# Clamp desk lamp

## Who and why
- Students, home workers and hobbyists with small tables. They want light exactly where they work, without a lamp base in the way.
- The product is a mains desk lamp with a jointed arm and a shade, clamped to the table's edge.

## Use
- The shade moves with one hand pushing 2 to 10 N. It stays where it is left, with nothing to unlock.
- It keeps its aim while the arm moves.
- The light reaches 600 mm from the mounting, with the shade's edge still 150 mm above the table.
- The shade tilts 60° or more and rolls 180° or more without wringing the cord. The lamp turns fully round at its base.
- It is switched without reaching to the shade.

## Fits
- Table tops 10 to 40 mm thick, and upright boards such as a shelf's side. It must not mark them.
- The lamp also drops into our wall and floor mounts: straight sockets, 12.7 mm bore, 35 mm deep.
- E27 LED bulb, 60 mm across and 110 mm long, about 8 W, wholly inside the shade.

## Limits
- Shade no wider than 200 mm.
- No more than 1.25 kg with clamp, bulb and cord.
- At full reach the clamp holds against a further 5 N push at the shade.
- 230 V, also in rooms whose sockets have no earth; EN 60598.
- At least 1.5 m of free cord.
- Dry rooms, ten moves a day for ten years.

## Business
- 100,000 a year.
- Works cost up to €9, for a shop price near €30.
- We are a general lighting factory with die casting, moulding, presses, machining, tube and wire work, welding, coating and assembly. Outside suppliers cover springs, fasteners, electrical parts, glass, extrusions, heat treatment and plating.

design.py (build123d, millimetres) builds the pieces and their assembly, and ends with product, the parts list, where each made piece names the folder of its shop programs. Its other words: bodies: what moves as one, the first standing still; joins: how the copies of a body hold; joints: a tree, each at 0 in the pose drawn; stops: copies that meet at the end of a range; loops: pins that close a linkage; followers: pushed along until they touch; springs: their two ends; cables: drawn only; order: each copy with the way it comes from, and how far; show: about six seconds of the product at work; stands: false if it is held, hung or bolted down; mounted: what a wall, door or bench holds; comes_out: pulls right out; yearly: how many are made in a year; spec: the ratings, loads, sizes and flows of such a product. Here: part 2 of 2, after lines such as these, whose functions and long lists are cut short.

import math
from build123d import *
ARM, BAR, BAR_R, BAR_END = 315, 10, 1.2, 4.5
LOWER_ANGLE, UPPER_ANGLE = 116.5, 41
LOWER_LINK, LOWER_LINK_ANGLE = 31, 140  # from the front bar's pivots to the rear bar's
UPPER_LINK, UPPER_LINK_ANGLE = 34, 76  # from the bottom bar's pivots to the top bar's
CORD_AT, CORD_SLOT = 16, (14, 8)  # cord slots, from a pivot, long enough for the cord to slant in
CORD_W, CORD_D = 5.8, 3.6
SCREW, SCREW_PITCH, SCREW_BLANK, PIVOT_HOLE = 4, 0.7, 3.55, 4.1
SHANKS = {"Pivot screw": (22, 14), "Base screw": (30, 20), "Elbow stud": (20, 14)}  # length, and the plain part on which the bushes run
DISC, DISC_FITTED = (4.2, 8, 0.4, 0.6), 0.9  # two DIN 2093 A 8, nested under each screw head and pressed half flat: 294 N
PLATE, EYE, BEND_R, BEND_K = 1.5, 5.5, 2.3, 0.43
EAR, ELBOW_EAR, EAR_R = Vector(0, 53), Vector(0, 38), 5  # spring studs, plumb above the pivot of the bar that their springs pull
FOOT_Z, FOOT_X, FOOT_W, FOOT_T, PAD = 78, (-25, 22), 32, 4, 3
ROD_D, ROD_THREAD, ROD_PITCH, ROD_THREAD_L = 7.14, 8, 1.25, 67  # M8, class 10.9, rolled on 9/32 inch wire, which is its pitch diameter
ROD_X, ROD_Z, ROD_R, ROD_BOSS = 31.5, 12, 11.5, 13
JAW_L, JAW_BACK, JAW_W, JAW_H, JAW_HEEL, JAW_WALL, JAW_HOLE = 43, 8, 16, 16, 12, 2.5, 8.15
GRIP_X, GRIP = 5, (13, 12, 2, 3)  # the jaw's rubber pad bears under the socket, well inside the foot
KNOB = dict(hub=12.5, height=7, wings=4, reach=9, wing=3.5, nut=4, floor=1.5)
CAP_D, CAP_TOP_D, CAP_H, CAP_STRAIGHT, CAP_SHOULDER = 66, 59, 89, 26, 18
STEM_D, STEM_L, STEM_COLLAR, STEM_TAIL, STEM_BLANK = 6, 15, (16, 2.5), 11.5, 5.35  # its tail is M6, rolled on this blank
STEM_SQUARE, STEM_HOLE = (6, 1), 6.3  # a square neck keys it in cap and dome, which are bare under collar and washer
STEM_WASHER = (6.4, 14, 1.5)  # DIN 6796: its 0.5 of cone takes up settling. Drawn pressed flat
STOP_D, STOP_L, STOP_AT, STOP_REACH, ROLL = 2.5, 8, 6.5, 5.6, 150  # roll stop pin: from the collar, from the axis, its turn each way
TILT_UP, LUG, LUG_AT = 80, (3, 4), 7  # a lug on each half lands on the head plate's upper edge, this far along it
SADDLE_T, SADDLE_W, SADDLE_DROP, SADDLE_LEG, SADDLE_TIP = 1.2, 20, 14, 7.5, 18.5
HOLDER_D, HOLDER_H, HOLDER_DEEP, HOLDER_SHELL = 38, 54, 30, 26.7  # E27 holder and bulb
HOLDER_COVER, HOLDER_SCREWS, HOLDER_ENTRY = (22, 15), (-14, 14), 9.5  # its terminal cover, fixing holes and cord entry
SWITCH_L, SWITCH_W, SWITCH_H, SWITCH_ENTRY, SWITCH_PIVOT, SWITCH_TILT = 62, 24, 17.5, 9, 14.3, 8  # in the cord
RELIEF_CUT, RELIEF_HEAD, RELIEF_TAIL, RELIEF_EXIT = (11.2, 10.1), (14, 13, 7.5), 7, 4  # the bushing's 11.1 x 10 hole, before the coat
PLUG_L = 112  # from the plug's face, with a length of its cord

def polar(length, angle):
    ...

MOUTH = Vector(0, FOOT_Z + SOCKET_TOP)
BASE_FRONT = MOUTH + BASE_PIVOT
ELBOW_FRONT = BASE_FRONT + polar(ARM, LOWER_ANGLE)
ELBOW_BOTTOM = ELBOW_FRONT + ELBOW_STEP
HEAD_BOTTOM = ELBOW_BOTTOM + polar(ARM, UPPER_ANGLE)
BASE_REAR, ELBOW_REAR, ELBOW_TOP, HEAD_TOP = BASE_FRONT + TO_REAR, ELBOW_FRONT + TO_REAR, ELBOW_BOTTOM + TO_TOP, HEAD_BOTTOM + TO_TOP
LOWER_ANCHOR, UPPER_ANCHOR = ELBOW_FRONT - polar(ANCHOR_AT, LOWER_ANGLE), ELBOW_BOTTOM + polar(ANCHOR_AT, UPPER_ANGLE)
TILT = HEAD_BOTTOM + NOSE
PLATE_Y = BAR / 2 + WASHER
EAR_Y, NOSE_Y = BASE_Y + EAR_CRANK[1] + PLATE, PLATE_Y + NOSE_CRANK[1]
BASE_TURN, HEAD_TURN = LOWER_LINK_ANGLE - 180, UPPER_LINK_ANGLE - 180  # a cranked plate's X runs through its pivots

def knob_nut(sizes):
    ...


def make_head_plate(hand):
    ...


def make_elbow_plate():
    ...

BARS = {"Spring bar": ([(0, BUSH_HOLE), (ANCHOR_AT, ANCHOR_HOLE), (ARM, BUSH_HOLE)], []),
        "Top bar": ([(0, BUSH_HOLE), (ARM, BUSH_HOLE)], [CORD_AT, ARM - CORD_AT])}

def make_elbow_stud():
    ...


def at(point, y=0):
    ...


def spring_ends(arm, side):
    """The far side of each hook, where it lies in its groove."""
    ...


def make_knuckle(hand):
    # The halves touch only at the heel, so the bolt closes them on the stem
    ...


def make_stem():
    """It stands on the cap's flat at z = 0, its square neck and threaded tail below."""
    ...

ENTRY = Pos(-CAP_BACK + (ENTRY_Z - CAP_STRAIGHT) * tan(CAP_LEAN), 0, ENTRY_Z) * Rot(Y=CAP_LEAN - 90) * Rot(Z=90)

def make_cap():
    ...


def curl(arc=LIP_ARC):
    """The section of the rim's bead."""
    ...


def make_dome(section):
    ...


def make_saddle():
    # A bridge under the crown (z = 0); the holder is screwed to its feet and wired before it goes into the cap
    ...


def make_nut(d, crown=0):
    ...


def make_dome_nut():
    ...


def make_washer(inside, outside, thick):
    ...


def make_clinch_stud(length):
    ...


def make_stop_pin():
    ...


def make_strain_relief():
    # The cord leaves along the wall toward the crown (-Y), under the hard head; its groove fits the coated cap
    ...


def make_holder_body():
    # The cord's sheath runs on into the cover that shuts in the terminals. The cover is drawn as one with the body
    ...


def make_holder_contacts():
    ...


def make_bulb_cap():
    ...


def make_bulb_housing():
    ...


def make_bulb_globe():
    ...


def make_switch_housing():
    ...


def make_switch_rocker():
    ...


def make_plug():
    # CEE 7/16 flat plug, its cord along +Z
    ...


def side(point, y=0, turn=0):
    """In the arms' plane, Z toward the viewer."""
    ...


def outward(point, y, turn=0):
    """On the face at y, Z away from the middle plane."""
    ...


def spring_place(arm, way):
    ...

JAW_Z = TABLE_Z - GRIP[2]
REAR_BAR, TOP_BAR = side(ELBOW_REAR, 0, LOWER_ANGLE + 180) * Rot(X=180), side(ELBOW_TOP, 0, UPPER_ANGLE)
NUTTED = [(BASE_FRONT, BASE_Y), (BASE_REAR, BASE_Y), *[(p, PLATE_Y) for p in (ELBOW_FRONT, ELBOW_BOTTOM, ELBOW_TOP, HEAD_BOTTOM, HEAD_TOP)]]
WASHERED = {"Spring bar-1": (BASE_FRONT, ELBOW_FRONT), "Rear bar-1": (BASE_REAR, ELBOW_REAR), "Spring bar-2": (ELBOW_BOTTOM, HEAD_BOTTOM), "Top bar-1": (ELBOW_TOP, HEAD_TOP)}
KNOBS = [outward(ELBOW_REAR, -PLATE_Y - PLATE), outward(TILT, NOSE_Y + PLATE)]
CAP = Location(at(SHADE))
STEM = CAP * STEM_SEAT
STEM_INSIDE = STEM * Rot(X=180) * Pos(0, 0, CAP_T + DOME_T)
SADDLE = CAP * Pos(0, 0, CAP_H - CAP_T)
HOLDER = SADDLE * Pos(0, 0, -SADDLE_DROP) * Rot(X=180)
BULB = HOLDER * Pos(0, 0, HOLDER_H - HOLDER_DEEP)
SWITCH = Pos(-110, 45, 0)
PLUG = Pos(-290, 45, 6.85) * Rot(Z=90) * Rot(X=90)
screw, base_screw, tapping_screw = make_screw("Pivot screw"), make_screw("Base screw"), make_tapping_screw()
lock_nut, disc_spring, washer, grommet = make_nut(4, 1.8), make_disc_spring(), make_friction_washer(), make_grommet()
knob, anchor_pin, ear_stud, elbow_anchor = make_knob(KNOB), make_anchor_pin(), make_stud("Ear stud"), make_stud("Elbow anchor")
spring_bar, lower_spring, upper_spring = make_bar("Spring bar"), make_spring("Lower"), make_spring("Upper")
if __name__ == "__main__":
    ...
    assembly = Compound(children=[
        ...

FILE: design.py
        *[side(p) * anchor_pin for p in (LOWER_ANCHOR, UPPER_ANCHOR)],  # Anchor pin
        side(ELBOW_FRONT, -PLATE_Y) * make_elbow_plate(),  # Near elbow plate-1
        side(ELBOW_FRONT, PLATE_Y + PLATE) * make_elbow_plate(),  # Far elbow plate-1
        *[outward(ELBOW_BOTTOM + ELBOW_EAR, s * (PLATE_Y + PLATE)) * elbow_anchor for s in (-1, 1)],  # Elbow anchor

        side(HEAD_BOTTOM, -PLATE_Y, HEAD_TURN) * make_head_plate(1),  # Near head plate-1
        side(HEAD_BOTTOM, PLATE_Y + PLATE, HEAD_TURN) * make_head_plate(-1),  # Far head plate-1
        *[outward(p, s * BAR / 2) * washer for ends in WASHERED.values() for p in ends for s in (-1, 1)],  # Friction washer
        *[outward(p, -y - PLATE - DISC_FITTED) * base_screw for p, y in NUTTED[:2]],  # Base screw
        *[outward(p, -y - PLATE - DISC_FITTED) * screw for p, y in NUTTED[2:]],  # Pivot screw
        outward(ELBOW_REAR, PLATE_Y + PLATE) * make_elbow_stud(),  # Elbow stud-1
        *[outward(p, -y - PLATE - k * DISC[2]) * disc_spring for k in (0, 1) for p, y in NUTTED],  # Disc spring
        *[outward(p, y + PLATE) * lock_nut for p, y in NUTTED],  # Lock nut
        *[place * knob for place in KNOBS],  # Knob
        *[place * knob_nut(KNOB) for place in KNOBS],  # Knob nut
        side(TILT, -NOSE_Y - PLATE) * Rot(X=180) * make_clinch_stud(25),  # Tilt stud-1
        *[spring_place("Lower", s) * lower_spring for s in (-1, 1)],  # Lower spring
        *[spring_place("Upper", s) * upper_spring for s in (-1, 1)],  # Upper spring
        side(TILT) * make_knuckle(1),  # Near knuckle half-1
        side(TILT) * make_knuckle(-1),  # Far knuckle half-1
        STEM * make_stem(),  # Stem-1
        STEM * Pos(0, STOP_REACH, STEM_COLLAR[1] + STOP_AT) * Rot(X=90) * make_stop_pin(),  # Stop pin-1
        STEM_INSIDE * make_washer(*STEM_WASHER),  # Stem washer-1
        STEM_INSIDE * Pos(0, 0, STEM_WASHER[2]) * make_nut(STEM_D, 1.8),  # Stem nut-1
        CAP * make_cap(),  # Cap-1
        CAP * make_dome(curl()),  # Dome-1
        SADDLE * make_saddle(),  # Saddle-1
        SADDLE * Pos(0, 0, -SADDLE_T) * make_clinch_stud(6),  # Saddle stud-1
        CAP * Pos(0, 0, CAP_H) * make_dome_nut(),  # Crown nut-1
        *[SADDLE * Pos(0, y, SADDLE_T - SADDLE_DROP) * tapping_screw for y in HOLDER_SCREWS],  # Holder screw
        CAP * ENTRY * make_strain_relief(),  # Strain relief-1
        HOLDER * make_holder_body(),  # Lamp holder body-1
        HOLDER * make_holder_contacts(),  # Lamp holder contacts-1
        BULB * make_bulb_cap(),  # Bulb cap-1
        BULB * make_bulb_housing(),  # Bulb housing-1
        BULB * make_bulb_globe(),  # Bulb globe-1
        SWITCH * make_switch_housing(),  # Switch housing-1
        SWITCH * make_switch_rocker(),  # Switch rocker-1
        PLUG * make_plug(),  # Plug-1
    ])


def made(name, material, finish, **more):
    return {name: {"folder": name.lower().replace(" ", "_"), "material": material, "finish": finish, **more}}


def thread(male, d, pitch, start, end):
    return {"male": male, "d": d, "pitch": pitch, "from": start, "to": end}


HOLDER_NAME = "lamp holder E27 for class II (double insulated) lamps, with terminal cover and two fixing holes, 250 V, 4 A"
BULB_NAME, SWITCH_NAME = "LED bulb A60, E27 cap, 8 W, 806 lm, 230 V", "cord switch with rocker for flat cord, single-pole, 250 V, 2 A"
PIECES = {
    **made("Clamp body", "PA6-GF30", "white plastic"),
    **made("Clamp rod", "bolt steel 23MnB4", "zinc steel", threads=[thread(True, ROD_THREAD, ROD_PITCH, [ROD_X, 0, -FOOT_Z], [ROD_X, 0, ROD_THREAD_L - FOOT_Z])]),
    **made("Pad", "rubber EPDM", "black rubber"),
    **made("Jaw", "PA6-GF30", "white plastic"),
    **made("Jaw pad", "rubber EPDM", "black rubber"),
    **made("Friction washer", "PA6-GF30", "white plastic"),  # filled, to bear up to 27 MPa on the bar's thin wall
    **made("Grommet", "PA6", "white plastic", flexible=True),
    **made("Hand nut", "PA6-GF30", "white plastic"),
    **made("Knob", "PA6-GF30", "white plastic"),
    **made("Swivel", "PA6-GF30", "black plastic"),
    **made("Near knuckle half", "PA6-GF30", "white plastic"),
    **made("Far knuckle half", "PA6-GF30", "white plastic"),
    **{k: v for name in ("Near base plate", "Far base plate", *BARS) for k, v in made(name, "structural steel S355", "white paint").items()},
    **made("Rear bar", "structural steel S355", "white paint", folder="top_bar"),
    **{k: v for name in ("Near elbow plate", "Near head plate", "Far head plate") for k, v in made(name, "steel DC01", "white paint").items()},
    **made("Far elbow plate", "steel DC01", "white paint", folder="near_elbow_plate"),
    **made("Cap", "steel DC01", "white paint"),
    **made("Dome", "steel DC01", "white paint"),
    **made("Saddle", "galvanised steel DX51D", "zinc steel"),
    **made("Anchor pin", "cold-heading steel C10C", "zinc steel"),
    **made("Ear stud", "cold-heading steel C10C", "zinc steel", set=True),
    **made("Elbow anchor", "cold-heading steel C10C", "zinc steel", set=True),
    **made("Stem", "cold-heading steel C10C", "zinc steel", threads=[thread(True, STEM_D, 1, [0, 0, -STEM_TAIL], [0, 0, -STEM_SQUARE[1] - 1])]),
    **made("Lower spring", "spring steel", "zinc steel"),
    **made("Upper spring", "spring steel", "zinc steel"),
    **{k: v for name, (length, plain) in SHANKS.items()
       for k, v in made(name, "cold-heading steel C10C", "zinc steel", threads=[thread(True, SCREW, SCREW_PITCH, [0, 0, -length], [0, 0, -plain])]).items()},
    "Dowel": {"bought": "hardened dowel pin 6 m6 x 50, steel, ISO 8734", "material": "bearing steel 100Cr6, hardened", "finish": "steel", "grams": 11},
    "Pin ring": {"bought": "O-ring 10 x 1.5, EPDM, 70 Shore A", "material": "rubber EPDM", "finish": "black rubber", "grams": 0.08, "flexible": True},
    "Lock nut": {"bought": "ISO10511 M4"},
    "Knob nut": {"bought": "ISO4032 M4"},
    "Clamp nut": {"bought": "ISO4032 M8"},
    "Stem nut": {"bought": "ISO7040 M6"},
    "Stem washer": {"bought": "conical spring washer DIN 6796 M6, 14 x 6.4 x 1.5", "material": "spring steel", "finish": "zinc steel", "grams": 1.4},
    "Crown nut": {"bought": "DIN1587 M4", "finish": "white paint"},
    "Saddle stud": {"bought": "STUD M4x6"},
    "Holder screw": {"bought": "TAPPING 2.9x9.5"},
    "Disc spring": {"bought": "disc spring DIN 2093 A, 8 x 4.2 x 0.4, 210 N", "material": "spring steel 51CrV4", "finish": "phosphated, dark grey", "grams": 0.11, "flexible": True},
    "Tilt stud": {"bought": "STUD M4x25", "finish": "white paint"},
    "Stop pin": {"bought": "slotted spring pin ISO 8752 2.5 x 8, heavy duty, 4.38 kN", "material": "spring steel", "finish": "oiled spring steel", "grams": 0.18, "flexible": True},
    "Strain relief": {"bought": "right-angle strain relief bushing, hole 11.1 x 10, flat cord 5.8 x 3.6, panel 0.8 to 0.95", "material": "pa6", "finish": "white plastic", "grams": 1.6},
    "Lamp holder body": {"bought": HOLDER_NAME, "material": "pbt, glass-filled", "finish": "black plastic", "grams": 24},
    "Lamp holder contacts": {"bought": HOLDER_NAME, "material": "brass", "finish": "brass", "grams": 8.5, "threads": [thread(False, HOLDER_SHELL, 3.63, [0, 0, HOLDER_H - 8], [0, 0, HOLDER_H - 26])]},
    "Bulb cap": {"bought": BULB_NAME, "material": "brass, nickel-plated", "finish": "nickel", "grams": 6, "threads": [thread(True, HOLDER_SHELL, 3.63, [0, 0, 23], [0, 0, 6])]},
    "Bulb housing": {"bought": BULB_NAME, "material": "pbt over aluminium", "finish": "white plastic", "grams": 18.3},
    "Bulb globe": {"bought": BULB_NAME, "material": "pc", "finish": "opal white", "grams": 11.7},
    "Switch housing": {"bought": SWITCH_NAME, "material": "pc", "finish": "white plastic", "grams": 11},
    "Switch rocker": {"bought": SWITCH_NAME, "material": "pc", "finish": "white plastic", "grams": 1.4},
    "Plug": {"bought": "European flat mains plug 2.5 A, 3 m flat cord 2 x 0.75 mm2", "material": "pvc", "finish": "white plastic", "grams": 125},  # 1.1 m of it lies in the lamp
}


def copies(name, *numbers):
    return [f"{name}-{n}" for n in numbers]


def hinge(name, on, moves, place, axis=(0, 1, 0), **more):
    return {"name": name, "type": "hinge", "on": on, "moves": moves, "at": place, "axis": axis, **more}


def put(names, way=None, travel=30):
    return {"put": [names] if isinstance(names, str) else names, **({"from": way, "travel": travel} if way else {})}


def along(place, point, way):
    """A point of a cable and its direction there, given in a piece's own coordinates."""
    start = (place * Pos(point)).position
    return [start, (place * Pos(Vector(point) + Vector(way).normalized())).position - start]

def through_bar(body, bar, first, last):
    """The cord goes in at one grommet and out at the other."""
    s = math.copysign(1, last - first)
    return [[body, *along(bar, *p)] for p in (((first, BAR / 2, 0), (0.7 * s, -1, 0)), ((first + 12 * s, -1.5, 0), (s, 0, 0)), ((last - 12 * s, -1.5, 0), (s, 0, 0)), ((last, BAR / 2, 0), (0.7 * s, 1, 0)))]


def core(colour, y):
    """From the sheath's end to a terminal, inside the holder's cover."""
    return {"d": 2.1, "finish": colour + " plastic", "through": [["shade", *along(*SHEATH_END)], ["shade", *along(HOLDER, (2, y, HOLDER_COVER[1]), ABOVE)]]}


def washers(bar):
    """A bar's friction washers: near and far at one end, then at the other."""
    first = 4 * list(WASHERED).index(bar) + 1
    return copies("Friction washer", *range(first, first + 4))


def bar_group(name, bar, *more):
    return {"group": name, "steps": [put(bar), put(washers(bar)[::2], NEAR, 10), put(washers(bar)[1::2], AWAY, 10), *more]}


def screwed(screws, *nuts):
    return [*[put(copies("Disc spring", *[n + k for n in nuts]), NEAR, 12) for k in (0, len(NUTTED))], put(screws, NEAR), put(copies("Lock nut", *nuts), AWAY, 12)]


# A parallelogram closes until its two bars touch
LOWER_SHUT, UPPER_SHUT = (math.degrees(math.asin(BAR / link)) for link in (LOWER_LINK, UPPER_LINK))
LOWER_RANGE = [LOWER_ANGLE - LOWER_LINK_ANGLE + LOWER_SHUT, LOWER_ANGLE - LOWER_LINK_ANGLE + 180 - LOWER_SHUT]
UPPER_RANGE = [UPPER_ANGLE - UPPER_LINK_ANGLE + UPPER_SHUT, UPPER_ANGLE - UPPER_LINK_ANGLE + 180 - UPPER_SHUT]
NUT_TRAVEL = JAW_Z - JAW_H
TILT_RANGE = [-TILT_UP, 28.3]  # until the knuckle's lugs meet the head plates, or the dome the bottom bar
CLAMP_N = 600  # from 2 N m on the hand nut
NEAR, AWAY, ABOVE, BELOW = (0, -1, 0), (0, 1, 0), (0, 0, 1), (0, 0, -1)
SHEATH_END = (HOLDER, (3 - HOLDER_COVER[0] / 2, 0, HOLDER_ENTRY), (1, 0, 0))

LEAD = [["clamp", *along(PLUG, (0, 0, PLUG_L), ABOVE)], ["clamp", *along(SWITCH, (SWITCH_ENTRY - SWITCH_L / 2, 0, SWITCH_H / 2), (1, 0, 0))]]
CORD = [*[["clamp", *along(SWITCH, (SWITCH_L / 2 + x, 0, SWITCH_H / 2), (1, 0, 0))] for x in (-SWITCH_ENTRY, 3)],
        ["clamp", (-38, 42, 36), (0.4, -0.1, 1)], ["clamp", (-28, 32, 85), (0.1, -0.25, 1)], ["base", (-17, 8, 153), (0.1, -0.4, 1)],
        *through_bar("rear bar", REAR_BAR, ARM - CORD_AT, CORD_AT),
        *[["elbow", at(ELBOW_FRONT + Vector(x, z)), (u, 0, w)] for x, z, u, w in ((-66, 46, -0.7, 0.7), (-82, 76, 0.1, 1), (-50, 92, 1, -0.15), (-5, 72, 0.8, -0.6))],
        *through_bar("top bar", TOP_BAR, CORD_AT, ARM - CORD_AT),
        *[["head bracket", at(HEAD_BOTTOM + Vector(x, z)), (u, 0, w)] for x, z, u, w in ((-9, 61, -0.5, 0.85), (-26, 98, 0, 1), (0, 114, 1, 0), (31, 97, 0.6, -0.8))],
        *[["shade", *along(CAP * ENTRY, *p)] for p in (((0, -RELIEF_HEAD[1] / 2, RELIEF_EXIT), (0, 1, 0)), ((0, 0, 0), BELOW), ((0, 0, -RELIEF_TAIL), BELOW))],
        ["shade", *along(*SHEATH_END)]]

product = {
    "name": "Spring-balanced clamp desk lamp", "yearly": 100000, "pieces": PIECES,
    "stands": False, "mounted": ["Clamp body-1"],

    "bodies": {
        "clamp": ["Clamp body-1", "Clamp rod-1", "Pad-1"],
        "jaw": ["Jaw-1", "Jaw pad-1"],
        "hand nut": ["Hand nut-1", "Clamp nut-1"],
        "base": ["Swivel-1", "Dowel-1", "Pin ring-1", "Near base plate-1", "Far base plate-1", *copies("Ear stud", 1, 2), *copies("Base screw", 1, 2), *copies("Disc spring", 1, 2, 8, 9), *copies("Lock nut", 1, 2)],
        "front bar": ["Spring bar-1", *washers("Spring bar-1"), "Anchor pin-1", *copies("Lower spring", 1, 2)],
        "rear bar": ["Rear bar-1", *washers("Rear bar-1"), *copies("Grommet", 1, 2)],
        "elbow": ["Near elbow plate-1", "Far elbow plate-1", *copies("Elbow anchor", 1, 2), *copies("Pivot screw", 1, 2, 3), *copies("Disc spring", 3, 4, 5, 10, 11, 12), *copies("Lock nut", 3, 4, 5),
                  "Elbow stud-1", "Knob-1", "Knob nut-1"],
        "bottom bar": ["Spring bar-2", *washers("Spring bar-2"), "Anchor pin-2", *copies("Upper spring", 1, 2)],
        "top bar": ["Top bar-1", *washers("Top bar-1"), *copies("Grommet", 3, 4)],
        "head bracket": ["Near head plate-1", "Far head plate-1", *copies("Pivot screw", 4, 5), *copies("Disc spring", 6, 7, 13, 14), *copies("Lock nut", 6, 7), "Tilt stud-1", "Knob-2", "Knob nut-2"],
        "knuckle": ["Near knuckle half-1", "Far knuckle half-1"],
        "shade": ["Cap-1", "Dome-1", "Stem-1", "Stop pin-1", "Stem washer-1", "Stem nut-1", "Saddle-1", "Saddle stud-1", "Crown nut-1", *copies("Holder screw", 1, 2), "Strain relief-1",
                  "Lamp holder body-1", "Lamp holder contacts-1", "Bulb cap-1", "Bulb housing-1", "Bulb globe-1"],
        "rocker": ["Switch rocker-1"]},
    "joins": [
        ["Clamp body-1", "Clamp rod-1", "overmould"], ["Swivel-1", "Dowel-1", "overmould"], ["Hand nut-1", "Clamp nut-1", "overmould"],
        *[[f"Knob-{n}", f"Knob nut-{n}", "overmould"] for n in (1, 2)],
        ["Pad-1", "Clamp body-1", "glue"], ["Jaw pad-1", "Jaw-1", "glue"],
        ["Ear stud-1", "Near base plate-1", "stake"], ["Ear stud-2", "Far base plate-1", "stake"],
        ["Elbow anchor-1", "Near elbow plate-1", "stake"], ["Elbow anchor-2", "Far elbow plate-1", "stake"],
        *[[f"Anchor pin-{n}", f"Spring bar-{n}", "press"] for n in (1, 2)],
        *[[washer, bar, "press"] for bar in WASHERED for washer in washers(bar)],
        *[[f"Grommet-{n}", "Rear bar-1" if n < 3 else "Top bar-1", "snap"] for n in (1, 2, 3, 4)],
        ["Tilt stud-1", "Near head plate-1", "press"],  # clinched where the coat was masked
        ["Elbow stud-1", "Far elbow plate-1", "press"],  # knurled; pressed in up to its head
        ["Saddle stud-1", "Saddle-1", "press"], ["Stop pin-1", "Stem-1", "press"],
        ["Dome-1", "Cap-1", "weld"],  # six spot welds, two of them beside the flat
        ["Strain relief-1", "Cap-1", "snap"],
        ["Pin ring-1", "Swivel-1", "snap"]],  # stretched over the pin into its groove
    "joints": [
        {"name": "hand nut", "type": "screw", "on": "clamp", "moves": "hand nut", "at": (ROD_X, 0, 0), "axis": BELOW, "pitch": ROD_PITCH, "range": [0, 360 * NUT_TRAVEL / ROD_PITCH], "comes_out": True},
        {"name": "jaw", "type": "slide", "on": "clamp", "moves": "jaw", "at": (ROD_X, 0, JAW_Z), "axis": BELOW, "range": [0, NUT_TRAVEL]},  # it also turns on the rod
        hinge("swivel", "clamp", "base", at(MOUTH), ABOVE),  # its weight and the pin ring keep the lamp in the socket; a firm pull lifts it out
        hinge("lower arm", "base", "front bar", at(BASE_FRONT), range=LOWER_RANGE, holds_by=["Friction washer-2", "Swivel-1"]),
        hinge("rear bar", "base", "rear bar", at(BASE_REAR)),
        hinge("elbow", "front bar", "elbow", at(ELBOW_FRONT)),
        hinge("upper arm", "elbow", "bottom bar", at(ELBOW_BOTTOM), range=UPPER_RANGE, after={"lower arm": 60}, holds_by=["Friction washer-10", "Far elbow plate-1"]),
        hinge("top bar", "elbow", "top bar", at(ELBOW_TOP)),
        hinge("head bracket", "bottom bar", "head bracket", at(HEAD_BOTTOM)),
        hinge("tilt", "head bracket", "knuckle", at(TILT), range=TILT_RANGE, holds_by=["Far head plate-1", "Far knuckle half-1"]),
        hinge("roll", "knuckle", "shade", at(TILT), (1, 0, 0), range=[-ROLL, ROLL], holds_by=["Near knuckle half-1", "Stem-1"]),  # squeezed by the tilt knob
        hinge("switch", "clamp", "rocker", *along(SWITCH, (0, 0, SWITCH_PIVOT), AWAY), range=[0, 2 * SWITCH_TILT])],
    "loops": [{"between": ["rear bar", "elbow"], "at": at(ELBOW_REAR), "axis": AWAY}, {"between": ["top bar", "head bracket"], "at": at(HEAD_TOP), "axis": AWAY}],
    "followers": [{"joint": "jaw", "between": ["Jaw-1", "Hand nut-1"], "toward": 1}],
    "stops": [*[{"joint": "lower arm", "at": end, "between": ["Spring bar-1", "Rear bar-1"]} for end in LOWER_RANGE],
              *[{"joint": "upper arm", "at": end, "between": ["Spring bar-2", "Top bar-1"]} for end in UPPER_RANGE],
              *[{"joint": "roll", "at": end, "between": ["Stop pin-1", "Near knuckle half-1"]} for end in (-ROLL, ROLL)],
              {"joint": "tilt", "at": TILT_RANGE[0], "between": ["Near knuckle half-1", "Near head plate-1"]}, {"joint": "tilt", "at": TILT_RANGE[1], "between": ["Dome-1", "Spring bar-2"]},
              {"joint": "jaw", "at": 0, "between": ["Jaw pad-1", "Pad-1"]}],
    "springs": [{"copy": f"{arm} spring-{n}", "from": [fixed, spring_ends(arm, s)[0]], "to": [bar, spring_ends(arm, s)[1]]}
                for arm, fixed, bar in (("Lower", "base", "front bar"), ("Upper", "elbow", "bottom bar")) for n, s in ((1, -1), (2, 1))],
    "cables": [  # double insulated, so no earth
        *[{"d": CORD_D, "finish": "white plastic", "through": run} for run in (LEAD, CORD)], core("brown", -4), core("blue", 4)],
    "order": [
        put("Clamp rod-1"), put("Clamp body-1", (-1, 0, 0), 40), put("Pad-1", BELOW),
        {"group": "jaw", "steps": [put("Jaw-1"), put("Jaw pad-1", ABOVE)]}, put("@jaw", BELOW, 90),
        {"group": "hand nut", "steps": [put("Clamp nut-1"), put("Hand nut-1", ABOVE)]}, put("@hand nut", BELOW, 70),
        bar_group("front bar", "Spring bar-1", put("Anchor pin-1", NEAR)), bar_group("rear bar", "Rear bar-1"),
        bar_group("bottom bar", "Spring bar-2", put("Anchor pin-2", NEAR)), bar_group("top bar", "Top bar-1"),
        {"group": "near base", "steps": [put("Near base plate-1"), put("Ear stud-1", NEAR)]},
        {"group": "far base", "steps": [put("Far base plate-1"), put("Ear stud-2", AWAY)]},
        {"group": "near elbow", "steps": [put("Near elbow plate-1"), put("Elbow anchor-1", NEAR)]},
        {"group": "far elbow", "steps": [put("Far elbow plate-1"), put("Elbow stud-1", AWAY), put("Elbow anchor-2", AWAY)]},
        {"group": "near head", "steps": [put("Near head plate-1"), put("Tilt stud-1", NEAR)]},
        {"group": "elbow knob", "steps": [put("Knob nut-1"), put("Knob-1", NEAR)]},
        {"group": "tilt knob", "steps": [put("Knob nut-2"), put("Knob-2", AWAY)]},
        {"group": "stem", "steps": [put("Stem-1"), put("Stop pin-1", AWAY, 10)]},
        {"group": "shade", "steps": [
            put("Cap-1"), put("Dome-1", BELOW), put("@stem", (-1, 0, 0)), *[{"put": [name], "path": [(STEM_TAIL, 0, 0), (0, 0, -100)]} for name in ("Stem washer-1", "Stem nut-1")],
            put("Near knuckle half-1", NEAR, 15), put("Far knuckle half-1", AWAY, 15)]},
        {"group": "swivel", "steps": [put("Dowel-1"), put("Swivel-1", ABOVE, 60), put("Pin ring-1", BELOW, 35)]},
        put("@swivel", ABOVE, 40), put("@rear bar", at(polar(1, LOWER_ANGLE))), put("@front bar", (1, 0, 0)),
        put("@near base", NEAR), put("@far base", AWAY), *screwed(copies("Base screw", 1, 2), 1, 2),
        put("@far elbow", AWAY), put("@bottom bar", NEAR), put("@top bar", NEAR), put("@near elbow", NEAR), *screwed(copies("Pivot screw", 1, 2, 3), 3, 4, 5), put("@elbow knob", NEAR),
        put("@near head", NEAR), put("@shade", AWAY, 110), put("Far head plate-1", AWAY, 15), *screwed(copies("Pivot screw", 4, 5), 6, 7), put("@tilt knob", AWAY, 12),
        # A draw wire pulls the cord through the bare slots and the cap's hole. The holder is wired outside the shade, and the cord drawn back as it goes in.
        put("Plug-1", ABOVE), put(["Switch housing-1", "Switch rocker-1"], ABOVE),
        {"group": "holder", "steps": [put("Saddle-1"), put("Saddle stud-1", BELOW, 20), put(["Lamp holder body-1", "Lamp holder contacts-1"], BELOW), put(copies("Holder screw", 1, 2), ABOVE)]},
        put("@holder", BELOW, 180), put("Crown nut-1", ABOVE), put("Strain relief-1", along(CAP * ENTRY, (0, 0, 0), ABOVE)[1], 15),
        put(copies("Grommet", 1, 2), at(polar(1, LOWER_ANGLE + 90)), 10), put(copies("Grommet", 3, 4), at(polar(1, UPPER_ANGLE + 90)), 10),
        put(["Bulb cap-1", "Bulb housing-1", "Bulb globe-1"], BELOW, 140),
        put(["Lower spring-1", "Upper spring-1"], NEAR), put(["Lower spring-2", "Upper spring-2"], AWAY)],
    "show": [{"move": {"switch": 2 * SWITCH_TILT}, "seconds": 0.3}, {"light": True, "seconds": 0.5},
             {"move": {"lower arm": 55, "upper arm": 40}, "seconds": 1.6}, {"move": {"tilt": -45, "roll": 35}, "seconds": 1},
             {"move": {"swivel": -70}, "seconds": 1.2}, {"move": {"lower arm": 0, "upper arm": 0, "tilt": 0, "roll": 0, "swivel": 0}, "seconds": 1.6}],
    "spec": {"volts": 230, "watts": 8, "ip": 20, "size": [None, 170, None], "grams": 925,
             "loads": [{"on": "Jaw-1", "newtons": CLAMP_N, "way": BELOW, "at": (GRIP_X, 0, JAW_Z)}, {"joint": "roll", "newton_metres": 2.5}]},
}
